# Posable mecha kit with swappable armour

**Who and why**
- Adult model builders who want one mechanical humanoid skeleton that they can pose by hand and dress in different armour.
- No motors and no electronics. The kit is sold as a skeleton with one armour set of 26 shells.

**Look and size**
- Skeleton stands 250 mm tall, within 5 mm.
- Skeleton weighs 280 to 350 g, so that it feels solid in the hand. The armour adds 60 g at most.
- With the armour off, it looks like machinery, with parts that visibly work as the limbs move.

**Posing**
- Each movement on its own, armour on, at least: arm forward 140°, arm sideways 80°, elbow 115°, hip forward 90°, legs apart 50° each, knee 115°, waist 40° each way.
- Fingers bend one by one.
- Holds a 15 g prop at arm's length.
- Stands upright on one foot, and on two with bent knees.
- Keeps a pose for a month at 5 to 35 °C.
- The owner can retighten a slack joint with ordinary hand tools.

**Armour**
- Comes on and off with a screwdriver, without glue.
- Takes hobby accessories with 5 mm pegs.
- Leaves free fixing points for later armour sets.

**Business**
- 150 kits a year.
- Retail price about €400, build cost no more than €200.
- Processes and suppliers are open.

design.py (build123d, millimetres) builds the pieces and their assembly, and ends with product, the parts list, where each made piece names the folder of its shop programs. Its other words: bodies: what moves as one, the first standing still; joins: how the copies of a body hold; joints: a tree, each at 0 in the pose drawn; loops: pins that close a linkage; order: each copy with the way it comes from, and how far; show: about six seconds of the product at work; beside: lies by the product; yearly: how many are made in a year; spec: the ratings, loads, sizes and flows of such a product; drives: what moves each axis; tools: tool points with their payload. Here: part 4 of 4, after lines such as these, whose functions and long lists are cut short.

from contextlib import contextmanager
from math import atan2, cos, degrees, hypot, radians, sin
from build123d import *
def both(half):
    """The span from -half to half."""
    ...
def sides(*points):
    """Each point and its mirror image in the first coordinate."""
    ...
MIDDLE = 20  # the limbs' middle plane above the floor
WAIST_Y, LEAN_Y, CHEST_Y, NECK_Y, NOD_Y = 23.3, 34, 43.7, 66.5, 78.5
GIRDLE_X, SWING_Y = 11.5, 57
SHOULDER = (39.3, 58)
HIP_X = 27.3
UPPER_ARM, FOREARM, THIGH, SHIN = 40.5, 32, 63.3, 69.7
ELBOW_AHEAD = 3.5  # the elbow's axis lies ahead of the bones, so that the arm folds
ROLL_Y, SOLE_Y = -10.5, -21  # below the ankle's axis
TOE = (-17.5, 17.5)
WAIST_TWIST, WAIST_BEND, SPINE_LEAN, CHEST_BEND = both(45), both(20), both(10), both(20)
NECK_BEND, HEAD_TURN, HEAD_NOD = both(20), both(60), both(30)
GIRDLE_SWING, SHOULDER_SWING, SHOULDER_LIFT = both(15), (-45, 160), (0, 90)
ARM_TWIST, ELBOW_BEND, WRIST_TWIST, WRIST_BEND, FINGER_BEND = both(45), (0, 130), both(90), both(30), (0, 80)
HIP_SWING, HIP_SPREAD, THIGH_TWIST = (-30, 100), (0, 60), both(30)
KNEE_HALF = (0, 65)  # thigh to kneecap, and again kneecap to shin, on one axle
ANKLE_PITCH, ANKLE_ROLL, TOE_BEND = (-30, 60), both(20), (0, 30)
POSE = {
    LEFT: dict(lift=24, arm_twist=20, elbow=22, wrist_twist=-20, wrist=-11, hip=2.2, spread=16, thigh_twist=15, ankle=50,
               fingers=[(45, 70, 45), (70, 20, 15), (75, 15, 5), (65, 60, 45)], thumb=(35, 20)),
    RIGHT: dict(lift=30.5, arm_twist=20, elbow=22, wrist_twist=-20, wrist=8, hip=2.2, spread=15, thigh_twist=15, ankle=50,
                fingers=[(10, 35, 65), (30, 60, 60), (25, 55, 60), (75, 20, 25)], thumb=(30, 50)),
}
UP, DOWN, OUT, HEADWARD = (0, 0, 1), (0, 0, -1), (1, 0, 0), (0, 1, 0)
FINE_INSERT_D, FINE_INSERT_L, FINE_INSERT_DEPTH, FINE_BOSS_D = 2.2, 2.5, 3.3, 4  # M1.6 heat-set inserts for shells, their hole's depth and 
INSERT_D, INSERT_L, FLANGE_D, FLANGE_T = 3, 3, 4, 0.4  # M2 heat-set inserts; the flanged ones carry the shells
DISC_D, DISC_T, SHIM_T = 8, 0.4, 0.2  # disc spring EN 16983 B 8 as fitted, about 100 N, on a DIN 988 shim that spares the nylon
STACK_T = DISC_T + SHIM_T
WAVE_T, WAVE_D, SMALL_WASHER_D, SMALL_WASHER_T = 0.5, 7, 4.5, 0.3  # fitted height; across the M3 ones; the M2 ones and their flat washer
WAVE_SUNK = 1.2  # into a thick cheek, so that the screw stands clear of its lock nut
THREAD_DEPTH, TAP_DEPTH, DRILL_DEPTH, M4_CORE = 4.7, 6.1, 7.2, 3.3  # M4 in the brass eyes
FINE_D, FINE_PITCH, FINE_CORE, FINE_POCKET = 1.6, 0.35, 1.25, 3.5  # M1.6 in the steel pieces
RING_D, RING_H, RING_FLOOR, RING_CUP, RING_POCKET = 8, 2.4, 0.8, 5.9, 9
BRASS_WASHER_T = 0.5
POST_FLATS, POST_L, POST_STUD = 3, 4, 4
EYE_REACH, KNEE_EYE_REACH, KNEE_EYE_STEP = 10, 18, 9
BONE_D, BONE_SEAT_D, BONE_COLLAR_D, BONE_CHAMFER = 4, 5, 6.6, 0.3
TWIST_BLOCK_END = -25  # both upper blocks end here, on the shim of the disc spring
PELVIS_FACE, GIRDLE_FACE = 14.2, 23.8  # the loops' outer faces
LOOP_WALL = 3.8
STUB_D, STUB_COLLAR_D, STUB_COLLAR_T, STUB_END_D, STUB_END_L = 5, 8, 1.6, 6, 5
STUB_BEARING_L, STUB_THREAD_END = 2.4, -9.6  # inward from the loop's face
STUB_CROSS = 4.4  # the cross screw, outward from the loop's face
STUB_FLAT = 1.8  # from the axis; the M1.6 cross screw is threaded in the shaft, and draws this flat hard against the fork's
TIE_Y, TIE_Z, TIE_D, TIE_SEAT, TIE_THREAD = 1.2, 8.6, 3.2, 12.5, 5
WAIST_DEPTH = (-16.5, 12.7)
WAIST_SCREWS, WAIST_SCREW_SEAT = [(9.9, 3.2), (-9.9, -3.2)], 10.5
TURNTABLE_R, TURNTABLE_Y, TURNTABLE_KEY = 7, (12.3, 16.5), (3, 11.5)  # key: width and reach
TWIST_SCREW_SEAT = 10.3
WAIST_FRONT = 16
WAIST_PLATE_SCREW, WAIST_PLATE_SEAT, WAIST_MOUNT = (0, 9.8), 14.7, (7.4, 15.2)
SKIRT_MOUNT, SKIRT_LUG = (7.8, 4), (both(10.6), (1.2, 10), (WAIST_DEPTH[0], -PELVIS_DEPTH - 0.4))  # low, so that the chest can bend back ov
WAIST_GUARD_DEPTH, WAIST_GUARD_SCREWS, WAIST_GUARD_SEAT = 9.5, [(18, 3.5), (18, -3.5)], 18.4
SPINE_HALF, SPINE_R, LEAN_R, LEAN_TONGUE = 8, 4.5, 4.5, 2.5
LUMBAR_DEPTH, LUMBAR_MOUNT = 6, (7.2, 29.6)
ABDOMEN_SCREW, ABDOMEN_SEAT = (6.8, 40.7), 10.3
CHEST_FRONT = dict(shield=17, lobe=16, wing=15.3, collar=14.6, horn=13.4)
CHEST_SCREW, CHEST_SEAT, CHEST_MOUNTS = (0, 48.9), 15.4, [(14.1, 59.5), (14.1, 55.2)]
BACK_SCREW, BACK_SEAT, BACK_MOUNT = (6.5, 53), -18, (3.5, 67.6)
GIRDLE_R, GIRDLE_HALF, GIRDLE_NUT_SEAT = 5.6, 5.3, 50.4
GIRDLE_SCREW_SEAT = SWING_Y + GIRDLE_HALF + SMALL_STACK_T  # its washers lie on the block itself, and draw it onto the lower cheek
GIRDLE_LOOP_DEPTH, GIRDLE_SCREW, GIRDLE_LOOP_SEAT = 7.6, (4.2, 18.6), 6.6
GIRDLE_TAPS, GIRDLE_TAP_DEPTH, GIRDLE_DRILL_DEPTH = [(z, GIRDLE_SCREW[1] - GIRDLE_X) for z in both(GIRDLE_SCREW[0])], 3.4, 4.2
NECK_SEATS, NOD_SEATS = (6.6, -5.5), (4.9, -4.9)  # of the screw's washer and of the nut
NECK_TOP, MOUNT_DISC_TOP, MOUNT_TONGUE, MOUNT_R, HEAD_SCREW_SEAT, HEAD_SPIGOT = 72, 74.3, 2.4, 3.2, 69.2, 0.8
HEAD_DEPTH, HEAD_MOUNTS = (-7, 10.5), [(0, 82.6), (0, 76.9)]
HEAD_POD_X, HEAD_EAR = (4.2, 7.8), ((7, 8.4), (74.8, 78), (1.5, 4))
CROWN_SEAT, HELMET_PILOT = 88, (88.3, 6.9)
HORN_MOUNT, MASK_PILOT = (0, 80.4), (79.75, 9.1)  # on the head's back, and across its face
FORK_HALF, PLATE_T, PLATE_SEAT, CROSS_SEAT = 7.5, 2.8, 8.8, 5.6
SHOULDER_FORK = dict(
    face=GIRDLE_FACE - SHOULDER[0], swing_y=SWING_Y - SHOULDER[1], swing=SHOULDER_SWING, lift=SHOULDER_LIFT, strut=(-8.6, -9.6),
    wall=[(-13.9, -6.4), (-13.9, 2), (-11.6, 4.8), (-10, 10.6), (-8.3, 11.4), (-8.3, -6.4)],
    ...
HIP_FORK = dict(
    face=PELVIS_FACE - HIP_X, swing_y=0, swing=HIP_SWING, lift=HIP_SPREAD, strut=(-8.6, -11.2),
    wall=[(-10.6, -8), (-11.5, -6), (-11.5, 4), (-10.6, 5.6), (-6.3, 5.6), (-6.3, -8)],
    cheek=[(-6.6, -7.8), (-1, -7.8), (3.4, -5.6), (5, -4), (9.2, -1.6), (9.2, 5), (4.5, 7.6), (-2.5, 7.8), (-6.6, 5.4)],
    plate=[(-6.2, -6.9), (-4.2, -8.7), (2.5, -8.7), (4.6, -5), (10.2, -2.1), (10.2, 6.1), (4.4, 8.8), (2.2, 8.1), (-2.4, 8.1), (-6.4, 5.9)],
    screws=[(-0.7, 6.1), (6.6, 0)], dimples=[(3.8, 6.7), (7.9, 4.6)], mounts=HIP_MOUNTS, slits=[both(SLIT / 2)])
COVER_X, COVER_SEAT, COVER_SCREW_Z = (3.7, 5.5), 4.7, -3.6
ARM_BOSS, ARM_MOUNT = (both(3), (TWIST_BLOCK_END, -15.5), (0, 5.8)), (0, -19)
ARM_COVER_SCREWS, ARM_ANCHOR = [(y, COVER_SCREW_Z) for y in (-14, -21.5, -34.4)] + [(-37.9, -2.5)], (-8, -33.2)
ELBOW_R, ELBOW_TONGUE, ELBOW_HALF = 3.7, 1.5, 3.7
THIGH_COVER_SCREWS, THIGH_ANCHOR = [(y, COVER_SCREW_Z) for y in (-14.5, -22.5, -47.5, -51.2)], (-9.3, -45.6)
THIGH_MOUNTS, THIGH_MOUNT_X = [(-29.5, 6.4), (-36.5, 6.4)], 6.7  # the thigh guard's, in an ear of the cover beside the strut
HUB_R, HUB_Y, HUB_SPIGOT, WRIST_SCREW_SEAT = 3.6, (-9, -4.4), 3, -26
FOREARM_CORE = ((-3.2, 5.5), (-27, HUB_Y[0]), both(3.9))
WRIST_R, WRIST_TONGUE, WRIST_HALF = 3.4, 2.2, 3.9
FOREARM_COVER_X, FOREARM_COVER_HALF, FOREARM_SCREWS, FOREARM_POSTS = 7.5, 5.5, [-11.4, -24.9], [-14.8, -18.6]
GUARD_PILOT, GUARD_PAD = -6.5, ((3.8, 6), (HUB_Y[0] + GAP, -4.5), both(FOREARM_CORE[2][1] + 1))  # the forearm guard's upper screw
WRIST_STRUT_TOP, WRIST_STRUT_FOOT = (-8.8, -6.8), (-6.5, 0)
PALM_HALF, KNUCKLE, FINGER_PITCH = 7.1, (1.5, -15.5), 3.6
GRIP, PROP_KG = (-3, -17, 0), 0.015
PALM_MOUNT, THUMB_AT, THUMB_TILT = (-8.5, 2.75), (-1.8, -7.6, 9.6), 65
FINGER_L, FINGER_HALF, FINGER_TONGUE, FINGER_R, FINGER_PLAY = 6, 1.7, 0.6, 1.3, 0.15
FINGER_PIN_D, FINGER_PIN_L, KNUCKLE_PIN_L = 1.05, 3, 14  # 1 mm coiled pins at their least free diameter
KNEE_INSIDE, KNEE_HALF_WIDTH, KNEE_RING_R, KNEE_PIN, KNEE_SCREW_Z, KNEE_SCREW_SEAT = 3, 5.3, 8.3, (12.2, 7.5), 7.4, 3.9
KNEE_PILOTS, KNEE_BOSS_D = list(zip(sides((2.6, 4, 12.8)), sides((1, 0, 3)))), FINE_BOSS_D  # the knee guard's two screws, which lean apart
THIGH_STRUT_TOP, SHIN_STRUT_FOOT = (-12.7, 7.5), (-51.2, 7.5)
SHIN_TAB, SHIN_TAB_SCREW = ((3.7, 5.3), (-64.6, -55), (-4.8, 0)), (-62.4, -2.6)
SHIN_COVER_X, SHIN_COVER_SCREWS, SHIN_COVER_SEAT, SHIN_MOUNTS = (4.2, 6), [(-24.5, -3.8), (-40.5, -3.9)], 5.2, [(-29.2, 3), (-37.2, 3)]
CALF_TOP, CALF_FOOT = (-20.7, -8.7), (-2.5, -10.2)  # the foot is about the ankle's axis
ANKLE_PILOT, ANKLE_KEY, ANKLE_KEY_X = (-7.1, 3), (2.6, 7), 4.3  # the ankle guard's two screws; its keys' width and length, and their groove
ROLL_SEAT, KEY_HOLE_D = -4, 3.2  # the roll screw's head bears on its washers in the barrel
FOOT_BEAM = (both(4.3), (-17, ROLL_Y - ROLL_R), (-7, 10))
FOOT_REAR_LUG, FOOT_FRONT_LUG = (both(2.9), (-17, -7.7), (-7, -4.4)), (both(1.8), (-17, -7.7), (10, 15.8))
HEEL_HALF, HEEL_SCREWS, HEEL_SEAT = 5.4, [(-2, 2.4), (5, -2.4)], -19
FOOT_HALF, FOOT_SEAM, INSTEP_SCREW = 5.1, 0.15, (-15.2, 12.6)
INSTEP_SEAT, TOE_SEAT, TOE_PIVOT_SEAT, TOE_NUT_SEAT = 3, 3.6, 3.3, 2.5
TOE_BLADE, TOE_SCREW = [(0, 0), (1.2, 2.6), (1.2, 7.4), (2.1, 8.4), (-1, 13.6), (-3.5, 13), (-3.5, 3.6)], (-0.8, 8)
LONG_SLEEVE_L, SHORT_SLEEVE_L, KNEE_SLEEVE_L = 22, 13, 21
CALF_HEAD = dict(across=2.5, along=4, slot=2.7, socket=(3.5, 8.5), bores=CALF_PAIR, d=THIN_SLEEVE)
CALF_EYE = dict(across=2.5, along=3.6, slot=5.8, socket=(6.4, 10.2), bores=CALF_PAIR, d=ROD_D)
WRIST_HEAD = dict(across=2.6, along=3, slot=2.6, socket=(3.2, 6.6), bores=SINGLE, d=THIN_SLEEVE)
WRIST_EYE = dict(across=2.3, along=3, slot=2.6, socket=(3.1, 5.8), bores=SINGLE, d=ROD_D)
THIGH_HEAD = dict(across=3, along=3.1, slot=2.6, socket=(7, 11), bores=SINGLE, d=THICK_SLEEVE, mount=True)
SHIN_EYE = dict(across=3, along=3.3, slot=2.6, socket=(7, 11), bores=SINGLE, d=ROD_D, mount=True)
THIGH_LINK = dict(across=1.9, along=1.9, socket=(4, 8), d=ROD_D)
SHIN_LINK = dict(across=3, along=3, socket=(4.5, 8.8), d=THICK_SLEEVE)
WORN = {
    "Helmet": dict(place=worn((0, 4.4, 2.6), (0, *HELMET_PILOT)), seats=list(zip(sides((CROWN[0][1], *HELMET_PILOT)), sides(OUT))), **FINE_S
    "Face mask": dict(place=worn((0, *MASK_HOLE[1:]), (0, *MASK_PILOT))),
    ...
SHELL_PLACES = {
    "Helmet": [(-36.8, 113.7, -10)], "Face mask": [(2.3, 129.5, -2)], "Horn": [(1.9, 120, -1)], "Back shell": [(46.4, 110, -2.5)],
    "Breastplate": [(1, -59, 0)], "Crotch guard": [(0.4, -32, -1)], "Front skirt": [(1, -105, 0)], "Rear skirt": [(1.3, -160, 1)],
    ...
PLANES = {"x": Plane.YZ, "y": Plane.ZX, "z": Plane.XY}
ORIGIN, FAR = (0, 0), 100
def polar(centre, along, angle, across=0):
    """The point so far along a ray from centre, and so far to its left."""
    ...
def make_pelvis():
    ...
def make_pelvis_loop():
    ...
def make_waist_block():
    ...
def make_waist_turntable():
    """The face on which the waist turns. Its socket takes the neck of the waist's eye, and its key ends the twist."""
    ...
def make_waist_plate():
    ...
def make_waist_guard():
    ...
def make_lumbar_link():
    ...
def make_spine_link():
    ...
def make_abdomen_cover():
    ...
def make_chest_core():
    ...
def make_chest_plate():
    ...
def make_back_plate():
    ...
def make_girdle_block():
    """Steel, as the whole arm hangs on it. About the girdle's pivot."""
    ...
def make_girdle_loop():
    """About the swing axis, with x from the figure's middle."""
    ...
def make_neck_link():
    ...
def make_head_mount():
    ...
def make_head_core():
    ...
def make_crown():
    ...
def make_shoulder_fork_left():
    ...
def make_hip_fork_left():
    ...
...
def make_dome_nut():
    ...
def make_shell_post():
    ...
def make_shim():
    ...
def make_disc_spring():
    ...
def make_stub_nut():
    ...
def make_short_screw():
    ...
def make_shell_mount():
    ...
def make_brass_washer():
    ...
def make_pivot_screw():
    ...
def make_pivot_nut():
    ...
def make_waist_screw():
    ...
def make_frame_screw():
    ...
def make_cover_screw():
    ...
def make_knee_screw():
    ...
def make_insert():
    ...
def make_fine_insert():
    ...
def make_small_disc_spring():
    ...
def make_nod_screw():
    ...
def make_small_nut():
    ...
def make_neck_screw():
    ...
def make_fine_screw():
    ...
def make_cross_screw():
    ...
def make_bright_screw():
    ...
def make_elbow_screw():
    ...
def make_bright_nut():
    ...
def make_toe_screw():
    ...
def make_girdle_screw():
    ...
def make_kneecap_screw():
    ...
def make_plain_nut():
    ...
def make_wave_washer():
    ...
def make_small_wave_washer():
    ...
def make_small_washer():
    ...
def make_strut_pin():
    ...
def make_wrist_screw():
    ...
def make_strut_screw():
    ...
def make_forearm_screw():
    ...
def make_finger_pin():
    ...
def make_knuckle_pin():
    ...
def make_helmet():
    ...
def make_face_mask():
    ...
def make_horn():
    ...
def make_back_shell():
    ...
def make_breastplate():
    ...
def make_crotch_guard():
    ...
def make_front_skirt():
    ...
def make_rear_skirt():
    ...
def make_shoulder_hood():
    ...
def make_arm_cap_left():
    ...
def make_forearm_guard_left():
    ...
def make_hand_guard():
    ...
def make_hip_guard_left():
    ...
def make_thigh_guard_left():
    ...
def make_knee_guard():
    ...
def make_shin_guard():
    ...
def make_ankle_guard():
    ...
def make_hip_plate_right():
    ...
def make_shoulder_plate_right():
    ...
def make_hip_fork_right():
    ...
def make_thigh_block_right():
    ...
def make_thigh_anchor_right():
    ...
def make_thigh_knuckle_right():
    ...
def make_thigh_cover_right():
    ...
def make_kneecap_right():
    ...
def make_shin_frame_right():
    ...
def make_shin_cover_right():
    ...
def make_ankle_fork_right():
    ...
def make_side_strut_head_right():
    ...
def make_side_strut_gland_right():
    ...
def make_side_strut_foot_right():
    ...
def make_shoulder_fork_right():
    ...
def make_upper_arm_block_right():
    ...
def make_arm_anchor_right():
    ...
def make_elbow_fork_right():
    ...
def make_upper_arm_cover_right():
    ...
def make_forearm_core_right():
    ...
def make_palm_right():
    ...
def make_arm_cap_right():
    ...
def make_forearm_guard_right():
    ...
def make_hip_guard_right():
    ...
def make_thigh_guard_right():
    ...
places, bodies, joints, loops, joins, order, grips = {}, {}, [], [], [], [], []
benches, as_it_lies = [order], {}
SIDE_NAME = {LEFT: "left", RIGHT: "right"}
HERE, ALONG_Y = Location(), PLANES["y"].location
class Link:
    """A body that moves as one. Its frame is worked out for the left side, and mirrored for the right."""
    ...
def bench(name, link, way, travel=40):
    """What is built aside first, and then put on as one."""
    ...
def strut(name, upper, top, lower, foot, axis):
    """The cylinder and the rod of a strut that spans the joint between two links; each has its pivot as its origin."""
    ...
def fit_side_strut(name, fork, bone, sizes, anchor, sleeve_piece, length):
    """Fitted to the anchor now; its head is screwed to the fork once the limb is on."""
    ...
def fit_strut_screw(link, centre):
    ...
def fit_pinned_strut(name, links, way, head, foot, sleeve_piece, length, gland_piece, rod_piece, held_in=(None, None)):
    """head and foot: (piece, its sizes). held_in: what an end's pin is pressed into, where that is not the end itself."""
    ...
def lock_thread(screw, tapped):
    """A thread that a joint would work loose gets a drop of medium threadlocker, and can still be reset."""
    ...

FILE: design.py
def fit_disc_spring(link, way, face, count=1):
    link.fit("Shim", way, ORIGIN, face, 10)
    for k in range(count):
        link.fit("Disc spring", way, ORIGIN, face - SHIM_T - k * DISC_T, 10)


def fit_stub(link, swing, loop, face):
    """The stub shaft turns with the fork; its lock nut and disc spring draw its collar against the loop, for up to 0.18 N m.
    The nut is set on the bench. To reset it, the cross screw frees the limb, and two screws free the loop."""
    stub = swing.put("Stub shaft", Pos(face, 0, 0) * Plane((0, 0, 0), (0, 0, swing.side), (1, 0, 0)).location, "+x", 15)
    fit_disc_spring(swing, "-x", face - LOOP_WALL + STACK_T)
    swing.fit("Stub nut", "-x", ORIGIN, face - LOOP_WALL, 10)
    swing.held_by(loop, stub)


def fit_fork(name, swing, sizes, at):
    """The fork with its two plates, locked to the stub shaft by the cross screw."""
    fork = Link(swing.name, swing.frame * Pos(*at, 0), swing.side)
    with bench(f"{swing.name} fork", fork, "+x", 15):
        copy = fork.put(name + " fork", handed=True)
        for at, way in sizes["mounts"]:
            fork.put("Shell mount", Plane(at, z_dir=way).location, tuple(Vector(way).normalized()), 8, pressed_in=copy)
        fork.put(name + " plate", HERE, "+z", 8, handed=True)
        fork.put(f"{name} plate {SIDE_NAME[-fork.side]}", Rot(0, 180, 0), "-z", 8)
        for centre in sizes["screws"]:
            fork.fit("Cover screw", "+z", centre, PLATE_SEAT)
            fork.fit("Cover screw", "-z", centre, -PLATE_SEAT)
    fork.fit("Cross screw", "+z", (sizes["face"] + STUB_CROSS, sizes["swing_y"]), CROSS_SEAT, 16)
    return fork, copy


def fit_large_pivot(fork, sizes):
    fork.fit("Pivot ring", "+z", ORIGIN, FORK_HALF)
    fork.fit("Pivot screw", "+z", ORIGIN, FORK_HALF + RING_FLOOR, 24)
    fork.spring_nut("Pivot nut", "-z", ORIGIN, WAVE_SUNK - FORK_HALF)
    fit_strut_screw(fork, sizes["strut"])


def fit_twist(bone, limb, block_piece, bone_piece, anchor_piece, end_piece, cover_piece, screws, mounts=(), seats=()):
    """The bone's disc springs press the upper block against the eye, for up to 0.12 N m. The bone is set by its slot; then the anchor
    is pressed on, clocked by a jig on which the eye's face and its lug's face lie. The cover ties the lower block to the upper one."""
    eye = bone.put("Pivot eye")
    upper = limb.put(block_piece, HERE, "-y", 10, handed=True)
    fit_disc_spring(bone, "-y", TWIST_BLOCK_END, 2)
    for step in benches[-1][-3:]:
        step.update({"from": limb.way("+x"), "travel": 10})
    shaft = bone.put(bone_piece, Rot(-90, 0, 0), "-y", 35)
    lock_thread(shaft, eye)
    bone.put(anchor_piece, HERE, "-y", 20, handed=True, pressed_in=shaft)
    lower = limb.put(end_piece, HERE, "-y", 10, handed=True)
    cover = limb.put(cover_piece, HERE, "+x", 8, handed=True)
    for centre in mounts:
        limb.fit("Shell mount", "+x", centre, THIGH_MOUNT_X, pressed_in=cover)
    limb.fit_inserts(seats, cover)
    for centre in screws:
        limb.fit("Cover screw", "+x", centre, COVER_SEAT)
    limb.held_by(eye, upper)
    return eye, upper, lower


def fit_digit(name, palm, at, turn, angles, after=None):
    """A finger or thumb, all but the pin at its root."""
    parent, links, copies = palm, [], []
    for k, angle in enumerate(angles):
        links.append(parent.hinge(f"{name} {k + 1}", (0, -FINGER_L, 0) if k else at, "-z", FINGER_BEND, angle, HERE if k else turn, after))
        parent = links[-1]
    entry = lambda angle: (*polar(ORIGIN, 1, 270 + angle / 2), 0)
    with bench(name, links[0], entry(angles[0]), 6):
        for k, link in enumerate(links):
            copies.append(link.put("Fingertip" if link is links[-1] else "Finger link", HERE, k and entry(angles[k]), 6, turn_over=True))
            if k:
                link.held_by(links[k - 1].fit("Finger pin", "+z", (0, -FINGER_L), -FINGER_PIN_L / 2, 6, pressed_in=copies[-2]), copies[-1])
    return links[0], copies[0]


def fit_hand(side, hand):
    palm = hand.put("Palm", handed=True)
    hand.fit_inserts(WORN["Hand guard"]["seats"], palm)
    grips.append({"on": palm, "at": hand.point(GRIP), "payload_kg": PROP_KG})
    roots = [fit_digit(f"{SIDE_NAME[side]} {name}", hand, (*KNUCKLE, z), HERE, angles)
             for name, z, angles in zip(FINGERS, finger_places(), POSE[side]["fingers"])]
    pin = hand.fit("Knuckle pin", "+z", KNUCKLE, -KNUCKLE_PIN_L / 2, 18, pressed_in=palm)
    for link, copy in roots:
        link.held_by(pin, copy)
    link, copy = fit_digit(f"{SIDE_NAME[side]} thumb", hand, THUMB_AT, Rot(-THUMB_TILT, 0, 0), POSE[side]["thumb"])
    root = Link(hand.name, link.at_angle(0), side)
    link.held_by(root.fit("Finger pin", "+z", ORIGIN, -FINGER_PIN_L / 2, 6, pressed_in=palm), copy)
    return palm


def arm_raised(name):
    return {f"{name} shoulder swing": RAISED, f"{name} girdle": GIRDLE_SWING[1]}


def fit_arm(side, swing):
    name, pose = SIDE_NAME[side], POSE[side]
    fork, fork_copy = fit_fork("Shoulder", swing, SHOULDER_FORK, (SHOULDER[0], -SHOULDER_FORK["swing_y"]))
    bone = fork.hinge(f"{name} shoulder lift", (0, 0, 0), "+z", SHOULDER_LIFT, pose["lift"], after=arm_raised(name))
    arm = bone.hinge(f"{name} arm twist", (0, 0, 0), "+y", ARM_TWIST, pose["arm_twist"])
    elbow = arm.hinge(f"{name} elbow", (0, -UPPER_ARM, ELBOW_AHEAD), "-x", ELBOW_BEND, pose["elbow"])
    forearm = elbow.hinge(f"{name} wrist twist", (0, 0, -ELBOW_AHEAD), "+y", WRIST_TWIST, pose["wrist_twist"])
    hand = forearm.hinge(f"{name} wrist", (0, -FOREARM, 0), "-z", WRIST_BEND, pose["wrist"])
    with bench(f"{name} arm", fork, (*polar(ORIGIN, 1, 270 + sum(SHOULDER_LIFT) / 2), 0), 20):
        eye, upper, lower = fit_twist(bone, arm, "Upper arm block", "Humerus", "Arm anchor", "Elbow fork", "Upper arm cover", ARM_COVER_SCREWS,
                                      seats=WORN["Arm cap"]["seats"])
        arm.fit("Shell mount", "+z", ARM_MOUNT, ARM_BOSS[2][1], pressed_in=upper)
        fit_side_strut(f"{name} arm strut", fork, bone, SHOULDER_FORK, ARM_ANCHOR, "Short sleeve", SHORT_SLEEVE_L)
        with bench(f"{name} forearm", arm, (0, -0.7, 0.7), 15):
            link = elbow.put("Elbow link")
            insert = elbow.fit("Insert", "-y", (-ELBOW_AHEAD, 0), HUB_Y[0], pressed_in=link)
            core = forearm.put("Forearm core", HERE, "-y", 8, handed=True)
            forearm.fit_inserts([((FOREARM_CORE[0][1], FOREARM_SCREWS[1], 0), OUT)], core)
            elbow.small_stack("-y", (-ELBOW_AHEAD, 0), WRIST_SCREW_SEAT, 14)
            lock_thread(elbow.fit("Forearm screw", "-y", (-ELBOW_AHEAD, 0), WRIST_SCREW_SEAT, 32), insert)
            with bench(f"{name} hand", hand, "-y", 12):
                palm = fit_hand(side, hand)
            forearm.small_bolt("Wrist screw", "z", (0, -FOREARM), WRIST_HALF, -WRIST_HALF, 14)
            links = strut(f"{name} wrist strut", forearm, (*WRIST_STRUT_TOP, 0), hand, (*WRIST_STRUT_FOOT, 0), "+z")
            fit_pinned_strut(f"{name} wrist strut", links, "-x", ("Wrist strut head", WRIST_HEAD), ("Wrist strut foot", WRIST_EYE),
                             "Short sleeve", SHORT_SLEEVE_L, "Wrist strut gland", "Wrist rod")
            cover = forearm.put("Forearm cover", HERE, "+x", 20, turn_over=True)
            forearm.fit_inserts([((FOREARM_COVER_X, GUARD_PILOT, 0), OUT)], cover)
            for piece, y in zip(("Bright screw", "Fine screw"), FOREARM_SCREWS):
                forearm.fit(piece, "+x", (y, 0), FOREARM_COVER_X)
            for y in FOREARM_POSTS:
                forearm.fit("Shell post", "+x", (y, 0), FOREARM_COVER_X)
        arm.bolt("Elbow screw", "+x", (-UPPER_ARM, ELBOW_AHEAD), ELBOW_HALF, 16, "Bright nut")
    fit_large_pivot(fork, SHOULDER_FORK)
    bone.held_by(fork_copy, eye)
    elbow.held_by(lower, link)
    forearm.held_by(link, core)
    hand.held_by(core, palm)


def fit_foot(name, shin, ankle):
    roll = ankle.hinge(f"{name} ankle roll", (0, ROLL_Y, 0), "+z", ANKLE_ROLL)
    foot = Link(roll.name, roll.frame * Pos(0, -ROLL_Y, 0), roll.side)
    toe = foot.hinge(f"{name} toe", (0, *TOE), "-x", TOE_BEND)
    foot, tip = foot.unmirrored(), toe.unmirrored()
    barrel = ankle.put("Ankle block", HERE, "-y", 14)
    ankle.fit_inserts(zip(sides((ANKLE_KEY_X, *ANKLE_PILOT)), sides(OUT)), barrel)
    shin.bolt("Elbow screw", "+x", (-SHIN, 0), ELBOW_HALF, 16, "Bright nut")
    foot.small_stack("-z", (0, ROLL_Y), ROLL_SEAT, 8)
    with bench(f"{name} foot", foot, "-y", 14):
        cheek = foot.put("Instep head half")
        frame = foot.put("Foot frame", HERE, "-x", 10)
        with bench(f"{name} toe", tip, "-x", 12):
            blade = tip.put("Toe blade")
            tip.put("Toe head half", HERE, "+x", 8)
            tip.put("Toe thread half", HERE, "-x", 8)
            tip.fit("Frame screw", "+x", TOE_SCREW, TOE_SEAT, 12)
        foot.put("Instep thread half", HERE, "-x", 8)
        foot.fit("Frame screw", "+x", INSTEP_SCREW, INSTEP_SEAT, 12)
        foot.small_bolt("Toe screw", "x", TOE, TOE_PIVOT_SEAT, -TOE_NUT_SEAT, 14)
    lock_thread(foot.fit("Roll screw", "-z", (0, ROLL_Y), ROLL_SEAT, 30), foot.fit("Dome nut", "+z", (0, ROLL_Y), FOOT_FRONT_LUG[2][1]))
    foot.put("Heel", HERE, "-y", 14)
    for centre in HEEL_SCREWS:
        foot.fit("Fine screw", "-y", centre, HEEL_SEAT)
    roll.held_by(barrel, frame)
    toe.held_by(cheek, blade)
    return barrel

def fit_leg(side, swing):
    name, pose = SIDE_NAME[side], POSE[side]
    fork, fork_copy = fit_fork("Hip", swing, HIP_FORK, (HIP_X, 0))
    bone = fork.hinge(f"{name} hip spread", (0, 0, 0), "+z", HIP_SPREAD, pose["spread"], after={swing.name: RAISED, f"{name} shoulder swing": OVERHEAD})
    thigh = bone.hinge(f"{name} thigh twist", (0, 0, 0), "+y", THIGH_TWIST, pose["thigh_twist"])
    knee = thigh.hinge(f"{name} kneecap", (0, -THIGH, 0), "+x", KNEE_HALF)
    shin = knee.hinge(f"{name} knee", (0, 0, 0), "+x", KNEE_HALF)
    ankle = shin.hinge(f"{name} ankle", (0, -SHIN, 0), "+x", ANKLE_PITCH, pose["ankle"])
    with bench(f"{name} leg", fork, (*polar(ORIGIN, 1, 270 + sum(HIP_SPREAD) / 2), 0), 20):
        eye, _, knuckle = fit_twist(bone, thigh, "Thigh block", "Femur", "Thigh anchor", "Thigh knuckle", "Thigh cover", THIGH_COVER_SCREWS, THIGH_MOUNTS)
        knee.fit_inserts(KNEE_PILOTS, knee.put("Kneecap", HERE, "-x", 12, handed=True))
        with bench(f"{name} shin", shin, "-x", 14):
            knee_eye = shin.put("Knee eye", Rot(0, 90, 0))
            shin.put("Shin frame", HERE, "-y", 8, handed=True)
            tibia = shin.put("Tibia", Rot(-90, 0, 0), "-y", 55)
            lock_thread(tibia, knee_eye)
            cover = shin.put("Shin cover", HERE, "+x", 8, handed=True)
            for centre in SHIN_MOUNTS:
                shin.fit("Shell mount", "+x", centre, SHIN_COVER_X[1], pressed_in=cover)
            for centre in SHIN_COVER_SCREWS:
                shin.fit("Cover screw", "+x", centre, SHIN_COVER_SEAT)
            ankle_fork = shin.put("Ankle fork", Pos(0, -SHIN, 0), "-y", 12, handed=True)
            joins.append([tibia, ankle_fork, "glue"])  # epoxy fills the socket's play; the two tabs clock the fork and hold it on
            for way, face in zip(("-x", "+x"), both(SHIN_TAB[0][1])):
                shin.fit("Bright screw", way, SHIN_TAB_SCREW, face)
            ankle.held_by(ankle_fork, fit_foot(name, shin, ankle))
            links = strut(f"{name} calf strut", shin, (0, *CALF_TOP), ankle, (0, *CALF_FOOT), "-x")
            fit_pinned_strut(f"{name} calf strut", links, "-x", ("Calf strut head", CALF_HEAD), ("Calf strut foot", CALF_EYE),
                             "Long sleeve", LONG_SLEEVE_L, "Calf strut gland", "Calf rod")
        plates = [knee.put("Knee plate", Rot(0, 0, 180 * (way * side < 0)), "+x" if way > 0 else "-x", 10) for way in (1, -1)]
        knee.bolt("Knee screw", "+x", ORIGIN, KNEE_HALF_WIDTH, 20, "Bright nut")
        lock_thread(knee.fit("Kneecap screw", "-x", (0, KNEE_SCREW_Z), -KNEE_SCREW_SEAT, 14), knee.fit("Plain nut", "+x", (0, KNEE_SCREW_Z), KNEE_SCREW_SEAT))
        links = strut(f"{name} thigh strut", thigh, (0, *THIGH_STRUT_TOP), knee, (0, *KNEE_PIN), "-x")
        fit_pinned_strut(f"{name} thigh strut", links, "+x", ("Thigh strut head", THIGH_HEAD), ("Thigh strut link", THIGH_LINK),
                         "Knee sleeve", KNEE_SLEEVE_L, "Knee strut gland", "Strut rod", (None, (knee, plates)))
        links = strut(f"{name} shin strut", knee, (0, -KNEE_PIN[0], KNEE_PIN[1]), shin, (0, *SHIN_STRUT_FOOT), "-x")
        fit_pinned_strut(f"{name} shin strut", links, "+x", ("Shin strut link", SHIN_LINK), ("Shin strut foot", SHIN_EYE),
                         "Knee sleeve", KNEE_SLEEVE_L, "Knee strut gland", "Strut rod", ((knee, plates), None))
        fit_side_strut(f"{name} hip strut", fork, bone, HIP_FORK, THIGH_ANCHOR, "Long sleeve", LONG_SLEEVE_L)
    fit_large_pivot(fork, HIP_FORK)
    bone.held_by(fork_copy, eye)
    knee.held_by(knuckle, plates[0])
    shin.held_by(plates[1], knee_eye)


def fit_pelvis(pelvis):
    """Gives the two hip swings."""
    pelvis.fit_inserts(WORN["Crotch guard"]["seats"], pelvis.put("Pelvis"))
    swings = {}
    for z in both(TIE_Z):
        pelvis.fit("Pelvis tie", "+x", (TIE_Y, z), -TIE_L / 2, 25)
    for side in SIDE_NAME:
        half = pelvis.on(side)
        swings[side] = half.hinge(f"{SIDE_NAME[side]} hip swing", (0, 0, 0), "-x", HIP_SWING, POSE[side]["hip"])
        with bench(f"{SIDE_NAME[side]} pelvis loop", half, "+x", 12):
            fit_stub(half, swings[side], half.put("Pelvis loop", turn_over=True), PELVIS_FACE)
        for z in both(TIE_Z):
            half.fit("Short screw", "+x", (TIE_Y, z), TIE_SEAT, 10)
    return swings


def from_floor(link, y):
    """A link of the trunk, in the trunk's own coordinates."""
    return Link(link.name, link.frame * Pos(0, -y, 0), link.side, link.joint)


def fit_head(chest, core):
    neck = from_floor(chest.hinge("neck", (0, NECK_Y, 0), "+x", NECK_BEND), NECK_Y)
    turn = from_floor(neck.hinge("head turn", (0, NECK_TOP, 0), "+y", HEAD_TURN), NECK_TOP)
    head = from_floor(turn.hinge("head nod", (0, NOD_Y, 0), "+x", HEAD_NOD), NOD_Y)
    with bench("head", neck, "+y", 15):
        mount = turn.put("Head mount")
        insert = turn.fit("Insert", "-y", ORIGIN, NECK_TOP, pressed_in=mount)
        link = neck.put("Neck link", HERE, "-y", 8)
        turn.small_stack("-y", ORIGIN, HEAD_SCREW_SEAT, 12)
        lock_thread(turn.fit("Short screw", "-y", ORIGIN, HEAD_SCREW_SEAT, 16), insert)
        skull = head.put("Head core", HERE, "+y", 12)
        head.fit_inserts(zip(sides((HEAD_POD_X[0], *MASK_PILOT)), sides(OUT)), skull)
        head.small_bolt("Nod screw", "x", (NOD_Y, 0), *NOD_SEATS)
        for centre in HEAD_MOUNTS:
            head.fit("Shell mount", "+z", centre, HEAD_DEPTH[1], pressed_in=skull)
        head.fit("Shell mount", "-z", HORN_MOUNT, HEAD_DEPTH[0], pressed_in=skull)
        head.fit_inserts(WORN["Helmet"]["seats"], head.put("Crown", HERE, "+y", 8))
        head.fit("Cover screw", "+y", ORIGIN, CROWN_SEAT, 12)
    chest.small_bolt("Neck screw", "x", (NECK_Y, 0), *NECK_SEATS)
    neck.held_by(core, link)
    turn.held_by(link, mount)
    head.held_by(mount, skull)


def fit_chest(chest):
    """Gives the core and the two shoulder swings."""
    core, swings = chest.put("Chest core"), {}
    fit_head(chest, core)
    for side, name in SIDE_NAME.items():
        half = chest.on(side)
        girdle = half.hinge(f"{name} girdle", (GIRDLE_X, SWING_Y, 0), "-y", GIRDLE_SWING, after={f"{name} shoulder swing": RAISED})
        loop = Link(girdle.name, girdle.frame * Pos(-GIRDLE_X, 0, 0), side)
        swings[side] = loop.hinge(f"{name} shoulder swing", (0, 0, 0), "-x", SHOULDER_SWING)
        with bench(f"{name} girdle", half, "+x", 16):
            fit_stub(loop, swings[side], loop.put("Girdle loop", turn_over=True), GIRDLE_FACE)
            girdle.held_by(core, girdle.put("Girdle block", HERE, "-x", 12, turn_over=True))
            for z in both(GIRDLE_SCREW[0]):
                loop.fit("Fine screw", "+y", (z, GIRDLE_SCREW[1]), GIRDLE_LOOP_SEAT)
        half.small_stack("+y", (0, GIRDLE_X), GIRDLE_SCREW_SEAT, 8)
        half.fit("Girdle screw", "+y", (0, GIRDLE_X), GIRDLE_SCREW_SEAT, 20)
        half.fit("Small nut", "-y", (0, GIRDLE_X), GIRDLE_NUT_SEAT, 10)
    back = chest.put("Back plate", HERE, "-z", 8)
    for screw_at, mount_at in zip(sides(BACK_SCREW), sides(BACK_MOUNT)):
        chest.fit("Frame screw", "-z", screw_at, BACK_SEAT, 12)
        chest.fit("Shell mount", "-z", mount_at, FLANGE_T - MIDDLE, pressed_in=back)
    return core, swings


def fit_trunk(pelvis):
    """Gives the two shoulder swings."""
    arms_up = {**arm_raised("left"), **arm_raised("right")}
    waist = from_floor(pelvis.hinge("waist twist", (0, TURNTABLE_Y[0], 0), "+y", WAIST_TWIST, after=arms_up), TURNTABLE_Y[0])
    lumbar = from_floor(waist.hinge("waist bend", (0, WAIST_Y, 0), "+x", WAIST_BEND, after=arms_up), WAIST_Y)
    spine = from_floor(lumbar.hinge("spine lean", (0, LEAN_Y, 0), "+z", SPINE_LEAN, after=arms_up), LEAN_Y)
    chest = from_floor(spine.hinge("chest bend", (0, CHEST_Y, 0), "+x", CHEST_BEND, after=arms_up), CHEST_Y)
    with bench("waist", pelvis, "+y", 12):
        cup = pelvis.put("Waist block")
        for centre in sides(SKIRT_MOUNT):
            pelvis.fit("Shell mount", "-z", centre, WAIST_DEPTH[0], pressed_in=cup)
        table = waist.put("Waist turntable", HERE, "+y", 20)
        with bench("lumbar", waist, "+y", 20):
            link = lumbar.put("Lumbar link")
            for centre in sides(LUMBAR_MOUNT):
                lumbar.fit("Shell mount", "+z", centre, LUMBAR_DEPTH, pressed_in=link)
            eye = waist.put("Pivot eye", Pos(0, WAIST_Y, 0) * Rot(0, 90, 0), "-y", 16)
            lumbar.fit("Brass washer", "+x", (WAIST_Y, 0), SPINE_HALF - BRASS_WASHER_T)
            lumbar.fit("Brass washer", "-x", (WAIST_Y, 0), BRASS_WASHER_T - SPINE_HALF + WAVE_SUNK)
            lumbar.bolt("Pivot screw", "+x", (WAIST_Y, 0), SPINE_HALF, sunk=WAVE_SUNK)
        fit_disc_spring(waist, "-y", TWIST_SCREW_SEAT + STACK_T)
        lock_thread(waist.fit("Waist screw", "-y", ORIGIN, TWIST_SCREW_SEAT, 14), eye)
    for centre in WAIST_SCREWS:
        pelvis.fit("Frame screw", "+y", centre, WAIST_SCREW_SEAT, 26)
    for side in SIDE_NAME:
        pelvis.on(side).put("Waist guard", HERE, "+x", 12, turn_over=True)
        for centre in WAIST_GUARD_SCREWS:
            pelvis.on(side).fit("Cover screw", "+x", centre, WAIST_GUARD_SEAT)
    upper = spine.put("Spine link", HERE, "+y", 12)
    lumbar.bolt("Knee screw", "+z", (0, LEAN_Y), LUMBAR_DEPTH, 20, sunk=WAVE_SUNK)
    with bench("chest", chest, "+y", 12):
        core, swings = fit_chest(chest)
    under_girdle_screw = (*polar(ORIGIN, 1, -3), 0)
    chest.put("Wave washer", Pos(SPINE_HALF - WAVE_SUNK, CHEST_Y, 0) * PLANES["x"].location, under_girdle_screw, 12)
    chest.fit("Pivot screw", "+x", (CHEST_Y, 0), SPINE_HALF - WAVE_SUNK + WAVE_T, 30)
    chest.fit("Pivot nut", "-x", (CHEST_Y, 0), WAVE_SUNK - SPINE_HALF, 12)
    spine.put("Abdomen cover", HERE, "+z", 10)
    for centre in sides(ABDOMEN_SCREW):
        spine.fit("Cover screw", "+z", centre, ABDOMEN_SEAT)
    plate = chest.put("Chest plate", HERE, "+z", 10)
    chest.fit("Frame screw", "+z", CHEST_SCREW, CHEST_SEAT, 12)
    for centre in sides(*CHEST_MOUNTS):
        chest.fit("Shell mount", "+z", centre, CHEST_FRONT["wing"], pressed_in=plate)
    plate = pelvis.put("Waist plate", HERE, "+z", 10)
    pelvis.fit("Frame screw", "+z", WAIST_PLATE_SCREW, WAIST_PLATE_SEAT, 12)
    for centre in sides(WAIST_MOUNT):
        pelvis.fit("Insert", "+z", centre, WAIST_FRONT, pressed_in=plate)
    waist.held_by(cup, table)
    lumbar.held_by(eye, link)
    spine.held_by(link, upper)
    chest.held_by(upper, core)
    return swings


FINGERS = ("index", "middle", "ring", "little")
RAISED, OVERHEAD = 80, 120
pelvis = Link("pelvis", Pos(0, 0, MIDDLE))
hips = fit_pelvis(pelvis)
shoulders = fit_trunk(pelvis)
for side in SIDE_NAME:
    fit_leg(side, hips[side])
    fit_arm(side, shoulders[side])

beside = [pelvis.put(name, Location((x, y, -MIDDLE), (0, 0, angle)), "+z", 35) for name, spots in SHELL_PLACES.items() for x, y, angle in spots]


def copies(piece, at):
    return [place * piece for place in at]


if __name__ == "__main__":
    assembly = Compound(children=[
        *copies(make_pelvis(), places["Pelvis"]),  # Pelvis
        *copies(make_pelvis_tie(), places["Pelvis tie"]),  # Pelvis tie
        *copies(make_pelvis_loop(), places["Pelvis loop"]),  # Pelvis loop
        *copies(make_stub_shaft(), places["Stub shaft"]),  # Stub shaft
        *copies(make_shim(), places["Shim"]),  # Shim
        *copies(make_disc_spring(), places["Disc spring"]),  # Disc spring
        *copies(make_stub_nut(), places["Stub nut"]),  # Stub nut
        *copies(make_short_screw(), places["Short screw"]),  # Short screw
        *copies(make_waist_block(), places["Waist block"]),  # Waist block
        *copies(make_shell_mount(), places["Shell mount"]),  # Shell mount
        *copies(make_waist_turntable(), places["Waist turntable"]),  # Waist turntable
        *copies(make_lumbar_link(), places["Lumbar link"]),  # Lumbar link
        *copies(make_pivot_eye(), places["Pivot eye"]),  # Pivot eye
        *copies(make_brass_washer(), places["Brass washer"]),  # Brass washer
        *copies(make_pivot_screw(), places["Pivot screw"]),  # Pivot screw
        *copies(make_wave_washer(), places["Wave washer"]),  # Wave washer
        *copies(make_small_wave_washer(), places["Small wave washer"]),  # Small wave washer
        *copies(make_small_washer(), places["Small washer"]),  # Small washer
        *copies(make_girdle_screw(), places["Girdle screw"]),  # Girdle screw
        *copies(make_kneecap_screw(), places["Kneecap screw"]),  # Kneecap screw
        *copies(make_plain_nut(), places["Plain nut"]),  # Plain nut
        *copies(make_pivot_nut(), places["Pivot nut"]),  # Pivot nut
        *copies(make_waist_screw(), places["Waist screw"]),  # Waist screw
        *copies(make_frame_screw(), places["Frame screw"]),  # Frame screw
        *copies(make_waist_guard(), places["Waist guard"]),  # Waist guard
        *copies(make_cover_screw(), places["Cover screw"]),  # Cover screw
        *copies(make_spine_link(), places["Spine link"]),  # Spine link
        *copies(make_knee_screw(), places["Knee screw"]),  # Knee screw
        *copies(make_chest_core(), places["Chest core"]),  # Chest core
        *copies(make_head_mount(), places["Head mount"]),  # Head mount
        *copies(make_insert(), places["Insert"]),  # Insert
        *copies(make_fine_insert(), places["Fine insert"]),  # Fine insert
        *copies(make_small_disc_spring(), places["Small disc spring"]),  # Small disc spring
        *copies(make_neck_link(), places["Neck link"]),  # Neck link
        *copies(make_head_core(), places["Head core"]),  # Head core
        *copies(make_nod_screw(), places["Nod screw"]),  # Nod screw
        *copies(make_small_nut(), places["Small nut"]),  # Small nut
        *copies(make_crown(), places["Crown"]),  # Crown
        *copies(make_neck_screw(), places["Neck screw"]),  # Neck screw
        *copies(make_girdle_loop(), places["Girdle loop"]),  # Girdle loop
        *copies(make_girdle_block(), places["Girdle block"]),  # Girdle block
        *copies(make_fine_screw(), places["Fine screw"]),  # Fine screw
        *copies(make_back_plate(), places["Back plate"]),  # Back plate
        *copies(make_abdomen_cover(), places["Abdomen cover"]),  # Abdomen cover
        *copies(make_chest_plate(), places["Chest plate"]),  # Chest plate
        *copies(make_waist_plate(), places["Waist plate"]),  # Waist plate
        *copies(make_hip_fork_left(), places["Hip fork left"]),  # Hip fork left
        *copies(make_hip_plate_left(), places["Hip plate left"]),  # Hip plate left
        *copies(make_hip_plate_right(), places["Hip plate right"]),  # Hip plate right
        *copies(make_cross_screw(), places["Cross screw"]),  # Cross screw
        *copies(make_thigh_block_left(), places["Thigh block left"]),  # Thigh block left
        *copies(make_femur(), places["Femur"]),  # Femur
        *copies(make_thigh_anchor_left(), places["Thigh anchor left"]),  # Thigh anchor left
        *copies(make_thigh_knuckle_left(), places["Thigh knuckle left"]),  # Thigh knuckle left
        *copies(make_thigh_cover_left(), places["Thigh cover left"]),  # Thigh cover left
        *copies(make_kneecap_left(), places["Kneecap left"]),  # Kneecap left
        *copies(make_knee_eye(), places["Knee eye"]),  # Knee eye
        *copies(make_shin_frame_left(), places["Shin frame left"]),  # Shin frame left
        *copies(make_tibia(), places["Tibia"]),  # Tibia
        *copies(make_shin_cover_left(), places["Shin cover left"]),  # Shin cover left
        *copies(make_ankle_fork_left(), places["Ankle fork left"]),  # Ankle fork left
        *copies(make_bright_screw(), places["Bright screw"]),  # Bright screw
        *copies(make_ankle_block(), places["Ankle block"]),  # Ankle block
        *copies(make_elbow_screw(), places["Elbow screw"]),  # Elbow screw
        *copies(make_bright_nut(), places["Bright nut"]),  # Bright nut
        *copies(make_instep_head_half(), places["Instep head half"]),  # Instep head half
        *copies(make_foot_frame(), places["Foot frame"]),  # Foot frame
        *copies(make_toe_blade(), places["Toe blade"]),  # Toe blade
        *copies(make_toe_head_half(), places["Toe head half"]),  # Toe head half
        *copies(make_toe_thread_half(), places["Toe thread half"]),  # Toe thread half
        *copies(make_instep_thread_half(), places["Instep thread half"]),  # Instep thread half
        *copies(make_toe_screw(), places["Toe screw"]),  # Toe screw
        *copies(make_roll_screw(), places["Roll screw"]),  # Roll screw
        *copies(make_dome_nut(), places["Dome nut"]),  # Dome nut
        *copies(make_heel(), places["Heel"]),  # Heel
        *copies(make_calf_strut_head(), places["Calf strut head"]),  # Calf strut head
        *copies(make_long_sleeve(), places["Long sleeve"]),  # Long sleeve
        *copies(make_calf_strut_gland(), places["Calf strut gland"]),  # Calf strut gland
        *copies(make_calf_strut_foot(), places["Calf strut foot"]),  # Calf strut foot
        *copies(make_calf_rod(), places["Calf rod"]),  # Calf rod
        *copies(make_strut_pin(), places["Strut pin"]),  # Strut pin
        *copies(make_knee_plate(), places["Knee plate"]),  # Knee plate
        *copies(make_wrist_screw(), places["Wrist screw"]),  # Wrist screw
        *copies(make_thigh_strut_head(), places["Thigh strut head"]),  # Thigh strut head
        *copies(make_knee_sleeve(), places["Knee sleeve"]),  # Knee sleeve
        *copies(make_knee_strut_gland(), places["Knee strut gland"]),  # Knee strut gland
        *copies(make_thigh_strut_link(), places["Thigh strut link"]),  # Thigh strut link
        *copies(make_strut_rod(), places["Strut rod"]),  # Strut rod
        *copies(make_shin_strut_link(), places["Shin strut link"]),  # Shin strut link
        *copies(make_shin_strut_foot(), places["Shin strut foot"]),  # Shin strut foot
        *copies(make_side_strut_head_left(), places["Side strut head left"]),  # Side strut head left
        *copies(make_side_strut_gland_left(), places["Side strut gland left"]),  # Side strut gland left
        *copies(make_side_strut_foot_left(), places["Side strut foot left"]),  # Side strut foot left
        *copies(make_strut_screw(), places["Strut screw"]),  # Strut screw
        *copies(make_pivot_ring(), places["Pivot ring"]),  # Pivot ring
        *copies(make_shoulder_fork_left(), places["Shoulder fork left"]),  # Shoulder fork left
        *copies(make_shoulder_plate_left(), places["Shoulder plate left"]),  # Shoulder plate left
        *copies(make_shoulder_plate_right(), places["Shoulder plate right"]),  # Shoulder plate right
        *copies(make_upper_arm_block_left(), places["Upper arm block left"]),  # Upper arm block left
        *copies(make_humerus(), places["Humerus"]),  # Humerus
        *copies(make_arm_anchor_left(), places["Arm anchor left"]),  # Arm anchor left
        *copies(make_elbow_fork_left(), places["Elbow fork left"]),  # Elbow fork left
        *copies(make_upper_arm_cover_left(), places["Upper arm cover left"]),  # Upper arm cover left
        *copies(make_short_sleeve(), places["Short sleeve"]),  # Short sleeve
        *copies(make_elbow_link(), places["Elbow link"]),  # Elbow link
        *copies(make_forearm_core_left(), places["Forearm core left"]),  # Forearm core left
        *copies(make_forearm_screw(), places["Forearm screw"]),  # Forearm screw
        *copies(make_palm_left(), places["Palm left"]),  # Palm left
        *copies(make_finger_link(), places["Finger link"]),  # Finger link
        *copies(make_finger_pin(), places["Finger pin"]),  # Finger pin
        *copies(make_fingertip(), places["Fingertip"]),  # Fingertip
        *copies(make_knuckle_pin(), places["Knuckle pin"]),  # Knuckle pin
        *copies(make_wrist_strut_head(), places["Wrist strut head"]),  # Wrist strut head
        *copies(make_wrist_strut_gland(), places["Wrist strut gland"]),  # Wrist strut gland
        *copies(make_wrist_strut_foot(), places["Wrist strut foot"]),  # Wrist strut foot
        *copies(make_wrist_rod(), places["Wrist rod"]),  # Wrist rod
        *copies(make_forearm_cover(), places["Forearm cover"]),  # Forearm cover
        *copies(make_shell_post(), places["Shell post"]),  # Shell post
        *copies(make_hip_fork_right(), places["Hip fork right"]),  # Hip fork right
        *copies(make_thigh_block_right(), places["Thigh block right"]),  # Thigh block right
        *copies(make_thigh_anchor_right(), places["Thigh anchor right"]),  # Thigh anchor right
        *copies(make_thigh_knuckle_right(), places["Thigh knuckle right"]),  # Thigh knuckle right
        *copies(make_thigh_cover_right(), places["Thigh cover right"]),  # Thigh cover right
        *copies(make_kneecap_right(), places["Kneecap right"]),  # Kneecap right
        *copies(make_shin_frame_right(), places["Shin frame right"]),  # Shin frame right
        *copies(make_shin_cover_right(), places["Shin cover right"]),  # Shin cover right
        *copies(make_ankle_fork_right(), places["Ankle fork right"]),  # Ankle fork right
        *copies(make_side_strut_head_right(), places["Side strut head right"]),  # Side strut head right
        *copies(make_side_strut_gland_right(), places["Side strut gland right"]),  # Side strut gland right
        *copies(make_side_strut_foot_right(), places["Side strut foot right"]),  # Side strut foot right
        *copies(make_shoulder_fork_right(), places["Shoulder fork right"]),  # Shoulder fork right
        *copies(make_upper_arm_block_right(), places["Upper arm block right"]),  # Upper arm block right
        *copies(make_arm_anchor_right(), places["Arm anchor right"]),  # Arm anchor right
        *copies(make_elbow_fork_right(), places["Elbow fork right"]),  # Elbow fork right
        *copies(make_upper_arm_cover_right(), places["Upper arm cover right"]),  # Upper arm cover right
        *copies(make_forearm_core_right(), places["Forearm core right"]),  # Forearm core right
        *copies(make_palm_right(), places["Palm right"]),  # Palm right
        *copies(make_helmet(), places["Helmet"]),  # Helmet
        *copies(make_face_mask(), places["Face mask"]),  # Face mask
        *copies(make_horn(), places["Horn"]),  # Horn
        *copies(make_back_shell(), places["Back shell"]),  # Back shell
        *copies(make_breastplate(), places["Breastplate"]),  # Breastplate
        *copies(make_crotch_guard(), places["Crotch guard"]),  # Crotch guard
        *copies(make_front_skirt(), places["Front skirt"]),  # Front skirt
        *copies(make_rear_skirt(), places["Rear skirt"]),  # Rear skirt
        *copies(make_shoulder_hood(), places["Shoulder hood"]),  # Shoulder hood
        *copies(make_hand_guard(), places["Hand guard"]),  # Hand guard
        *copies(make_knee_guard(), places["Knee guard"]),  # Knee guard
        *copies(make_shin_guard(), places["Shin guard"]),  # Shin guard
        *copies(make_ankle_guard(), places["Ankle guard"]),  # Ankle guard
        *copies(make_arm_cap_left(), places["Arm cap left"]),  # Arm cap left
        *copies(make_arm_cap_right(), places["Arm cap right"]),  # Arm cap right
        *copies(make_forearm_guard_left(), places["Forearm guard left"]),  # Forearm guard left
        *copies(make_forearm_guard_right(), places["Forearm guard right"]),  # Forearm guard right
        *copies(make_hip_guard_left(), places["Hip guard left"]),  # Hip guard left
        *copies(make_hip_guard_right(), places["Hip guard right"]),  # Hip guard right
        *copies(make_thigh_guard_left(), places["Thigh guard left"]),  # Thigh guard left
        *copies(make_thigh_guard_right(), places["Thigh guard right"]),  # Thigh guard right
    ])


def thread(male, d, pitch, start, end):
    return {"male": male, "d": d, "pitch": pitch, "from": list(start), "to": list(end)}


def m4(male, start, end):
    return [thread(male, BONE_D, 0.7, start, end)]

def fine_threads(centres, start, end):
    return [thread(False, FINE_D, FINE_PITCH, (x, start, z), (x, end, z)) for z, x in centres]


BLACK_STEEL, BRIGHT, STAINLESS, STEEL = "blackened steel", "nickel", "stainless steel 303", "free-cutting steel 11SMnPb30"
BONE_THREAD = m4(True, (0, 0, THREAD_DEPTH - EYE_REACH), (0, 0, -EYE_REACH - 1))
BOUGHT = {
    "Pivot screw": {"bought": "ISO7045 M3x20", "finish": BLACK_STEEL},
    "Knee screw": {"bought": "ISO7380 M3x16", "finish": BRIGHT},
    "Elbow screw": {"bought": "ISO7380 M3x14", "finish": BRIGHT},
    "Waist screw": {"bought": "ISO7380 M4x8", "finish": BLACK_STEEL},
    "Short screw": {"bought": "ISO7045 M2x6", "finish": BLACK_STEEL},
    "Wrist screw": {"bought": "ISO7045 M2x12", "finish": BLACK_STEEL},
    "Toe screw": {"bought": "ISO7045 M2x10", "finish": BLACK_STEEL},
    "Kneecap screw": {"bought": "ISO7045 M2x10", "finish": BLACK_STEEL},
    "Girdle screw": {"bought": "ISO7045 M2x16", "finish": BLACK_STEEL},
    "Nod screw": {"bought": "ISO7045 M2x14", "finish": BLACK_STEEL},
    "Neck screw": {"bought": "ISO7045 M2x16", "finish": BLACK_STEEL},
    "Forearm screw": {"bought": "ISO7045 M2x20", "finish": BLACK_STEEL},
    "Fine screw": {"bought": "ISO7045 M1.6x4", "finish": BLACK_STEEL},
    "Roll screw": {"bought": "ISO4762 M2x22", "finish": BRIGHT},
    "Cover screw": {"bought": "TAPPING 1.6x5", "finish": BLACK_STEEL},
    "Bright screw": {"bought": "TAPPING 1.6x5", "finish": BRIGHT},
    "Strut screw": {"bought": "TAPPING 1.6x6", "finish": BLACK_STEEL},
    "Frame screw": {"bought": "TAPPING 1.6x8", "finish": BLACK_STEEL},
    "Cross screw": {"bought": "ISO7045 M1.6x8", "finish": BLACK_STEEL},
    "Pivot nut": {"bought": "ISO10511 M3", "finish": BLACK_STEEL},
    "Bright nut": {"bought": "ISO10511 M3", "finish": BRIGHT},
    "Stub nut": {"bought": "ISO10511 M4", "finish": BRIGHT},
    "Small nut": {"bought": "nylon-insert lock nut M2, DIN 985 type, 4 across flats, 2.8 high", "material": "cold-heading steel C10C", "finish": BLACK_STEEL,
                  "grams": 0.17, "threads": [thread(False, 2, 0.4, (0, 0, 0), (0, 0, 2.8))]},
    "Plain nut": {"bought": "ISO4032 M2", "finish": BLACK_STEEL},
    "Wave washer": {"bought": "DIN137 M3", "finish": BLACK_STEEL},
    "Small wave washer": {"bought": "wave spring washer DIN 137 A 2, 4.5 x 2.2 x 0.3, free height 0.9", "material": "spring steel", "finish": BLACK_STEEL, "grams": 0.03},
    "Small washer": {"bought": "small flat washer ISO 7092, 4.5 x 2.2 x 0.3", "material": "steel DC01", "finish": BLACK_STEEL, "grams": 0.03},
    "Dome nut": {"bought": "DIN1587 M2", "finish": BRIGHT},
    "Small disc spring": {"bought": "disc spring 4.8 x 2.4 x 0.17, free height 0.34", "material": "spring steel", "finish": BLACK_STEEL, "grams": 0.02},
    "Brass washer": {"bought": "ISO7089 M3", "material": "brass", "finish": "brass"},
    "Disc spring": {"bought": "disc spring EN 16983 B 8, 8 x 4.2 x 0.3, free height 0.55", "material": "spring steel", "finish": BLACK_STEEL, "grams": 0.09},
    "Shim": {"bought": "shim ring DIN 988 4 x 8 x 0.2", "material": "steel DC01", "finish": BLACK_STEEL, "grams": 0.06},
    "Strut pin": {"bought": "coiled spring pin ISO 8750 2 x 6", "material": "spring steel", "finish": BLACK_STEEL, "grams": 0.12},
    "Finger pin": {"bought": "coiled spring pin ISO 8750 1 x 3", "material": "spring steel", "finish": BLACK_STEEL, "grams": 0.02},
    "Knuckle pin": {"bought": "coiled spring pin ISO 8750 1 x 14", "material": "spring steel", "finish": BLACK_STEEL, "grams": 0.07},
    "Insert": {"bought": "INSERT M2x3", "finish": "brass"},
    "Fine insert": {"bought": "knurled heat-set insert M1.6 x 2.5, 2.5 over the knurl, brass", "material": "brass", "finish": "brass", "grams": 0.04,
                    "threads": [thread(False, FINE_D, FINE_PITCH, (0, 0, 0), (0, 0, -FINE_INSERT_L))]},
    "Shell mount": {"bought": "flanged, knurled heat-set insert M2 x 3, 3.3 over the knurl, flange 4, nickel-plated brass", "material": "brass", "finish": BRIGHT, "grams": 0.13,
                    "threads": [thread(False, 2, 0.4, (0, 0, FLANGE_T), (0, 0, -INSERT_L))]},
    "Shell post": {"bought": "male-female hexagon standoff M2 x 4 + 4, 3 across flats, nickel-plated brass", "material": "brass", "finish": BRIGHT,
                   "grams": 0.26, "threads": [thread(True, 2, -0.4, (0, 0, 0), (0, 0, -POST_STUD)), thread(False, 2, 0.4, (0, 0, POST_L), (0, 0, 1))]},
}
METAL = {
    "Pivot eye": {"material": "brass C360", "finish": "brass", "threads": m4(False, (0, -EYE_REACH, 0), (0, TAP_DEPTH - EYE_REACH, 0))},
    "Knee eye": {"material": "brass C360", "finish": "brass", "threads": m4(False, (0, -KNEE_EYE_REACH, 0), (0, TAP_DEPTH - KNEE_EYE_REACH, 0))},
    "Humerus": {"material": STAINLESS, "finish": "stainless steel", "threads": BONE_THREAD},
    "Femur": {"material": STAINLESS, "finish": "stainless steel", "threads": BONE_THREAD},
    "Tibia": {"material": "brass C360", "finish": "brass", "threads": m4(True, (0, 0, THREAD_DEPTH - KNEE_EYE_REACH), (0, 0, -KNEE_EYE_REACH - 0.5))},
    "Stub shaft": {"material": STEEL, "finish": BLACK_STEEL, "threads": [
        *m4(True, (0, 0, STUB_THREAD_END), (0, 0, 0.3 - LOOP_WALL)), thread(False, FINE_D, FINE_PITCH, (STUB_FLAT, 0, STUB_CROSS), (-STUB_END_D / 2, 0, STUB_CROSS))]},
    "Pelvis tie": {"material": STAINLESS, "finish": "stainless steel",
                   "threads": [thread(False, 2, 0.4, (0, 0, 0), (0, 0, TIE_THREAD)), thread(False, 2, 0.4, (0, 0, TIE_L), (0, 0, TIE_L - TIE_THREAD))]},
    "Waist turntable": {"material": "brass C360", "finish": "brass"},
    "Girdle block": {"material": STEEL, "finish": BLACK_STEEL, "threads": fine_threads(GIRDLE_TAPS, GIRDLE_HALF, GIRDLE_HALF - GIRDLE_TAP_DEPTH)},
    "Foot frame": {"material": STEEL, "finish": BLACK_STEEL, "threads": fine_threads(HEEL_SCREWS, *FOOT_BEAM[1])},
    "Pivot ring": {"material": STAINLESS, "finish": "stainless steel"},
    **{name: {"material": "brass C260", "finish": "brass"} for name in ("Long sleeve", "Short sleeve", "Knee sleeve")},
    **{name: {"material": "stainless steel 304", "finish": "stainless steel"} for name in ("Strut rod", "Calf rod", "Wrist rod")},
}
WHITE = ("Pelvis", "Pelvis loop", "Waist plate", "Waist guard", "Abdomen cover", "Chest plate", "Back plate", "Girdle loop", "Crown", "Shoulder plate",
         "Hip plate", "Upper arm cover", "Forearm cover", "Thigh cover", "Knee plate", "Shin cover", "Heel", "Instep head half", "Instep thread half",
         "Toe head half", "Toe thread half")


def entry(name):
    if name in BOUGHT:
        return BOUGHT[name]
    kind = name.removesuffix(" left").removesuffix(" right")
    if name in SHELL_PLACES:
        stuff = {"material": "resin", "finish": "#b9bcc2 paint"}
    else:
        stuff = METAL.get(name) or {"material": "PA12", "finish": "white plastic" if kind in WHITE else "black plastic"}
    return {"folder": name.lower().replace(" ", "_"), **stuff}


def figure(seconds, trunk, left, right):
    angles = {**as_it_lies, **trunk, **{f"{side} {joint}": angle for side, limbs in (("left", left), ("right", right)) for joint, angle in limbs.items()}}
    return {"move": {name: angle - as_it_lies[name] for name, angle in angles.items()}, "seconds": seconds}


def grip(knuckle, middle, tip, thumb):
    fingers = {f"{finger} {k + 1}": angle for finger in FINGERS for k, angle in enumerate((knuckle, middle, tip))}
    return {**fingers, "thumb 1": thumb, "thumb 2": thumb}


SITTING = {"waist bend": 18, "chest bend": 20, "neck": 10}
LIFTED = {"shoulder swing": 70, "hip swing": 35, "kneecap": 20, "knee": 20}
GUARD = {"shoulder swing": 55, "shoulder lift": 30, "arm twist": -15, "elbow": 105, "wrist twist": 0, "wrist": 0, **grip(70, 65, 45, 45)}
PUNCH = {"girdle": 12, "shoulder swing": 105, "shoulder lift": 8, "arm twist": 0, "elbow": 3, "wrist twist": -80, "wrist": 0, **grip(70, 65, 45, 45)}
CHEER = {"girdle": -8, "shoulder swing": 130, "shoulder lift": 70, "arm twist": 35, "elbow": 30, "wrist twist": 60, "wrist": -25, **grip(3, 3, 3, 3)}
KNEE_UP = {"hip swing": 85, "hip spread": 8, "thigh twist": 0, "kneecap": 58, "knee": 58, "ankle": 0, "toe": 25}
KICK = {"hip swing": 60, "hip spread": 6, "thigh twist": -15, "ankle": -20, "ankle roll": 15}
STRADDLE = {"hip swing": 45, "hip spread": 48, "kneecap": 10, "knee": 10, "ankle": 20, "ankle roll": -15}
SHOW = [
    figure(1, SITTING, LIFTED, LIFTED),
    figure(1.2, {**SITTING, "waist twist": 20, "head turn": -35, "head nod": -20}, {**GUARD, **KICK}, {**PUNCH, **KNEE_UP}),
    figure(1.2, {**SITTING, "waist twist": -20, "head turn": 35, "head nod": -20}, {**PUNCH, **KNEE_UP}, {**GUARD, **KICK}),
    figure(1.2, {**SITTING, "spine lean": 8, "head nod": 15, "neck": -12}, {**CHEER, **STRADDLE}, {**CHEER, **STRADDLE}),
    figure(0.8, SITTING, LIFTED, LIFTED),
    figure(0.8, {}, {}, {}),
]

product = {
    "name": "Posable mecha skeleton kit with armour shells",
    "yearly": 150,
    "pieces": {name: entry(name) for name in places},
    "bodies": bodies,
    "joins": joins,
    "joints": joints,
    "loops": loops,
    # The shells lie beside the skeleton as the kit is sold, and WORN says where they go. Their screws come in a bag and aren't drawn, simplified:
    # 25 small pan heads M2 x 5 (JIS B 1111), and cheese heads (ISO 1207), 18 of M1.6 x 5, 6 of M1.6 x 6 and 2 of M1.6 x 8
    "beside": beside,
    "order": order,
    "show": SHOW,
    "drives": [],  # the kit is sold without motors: every joint is set by hand and held by friction
    "tools": grips,
    "spec": {"grams": 316},
}
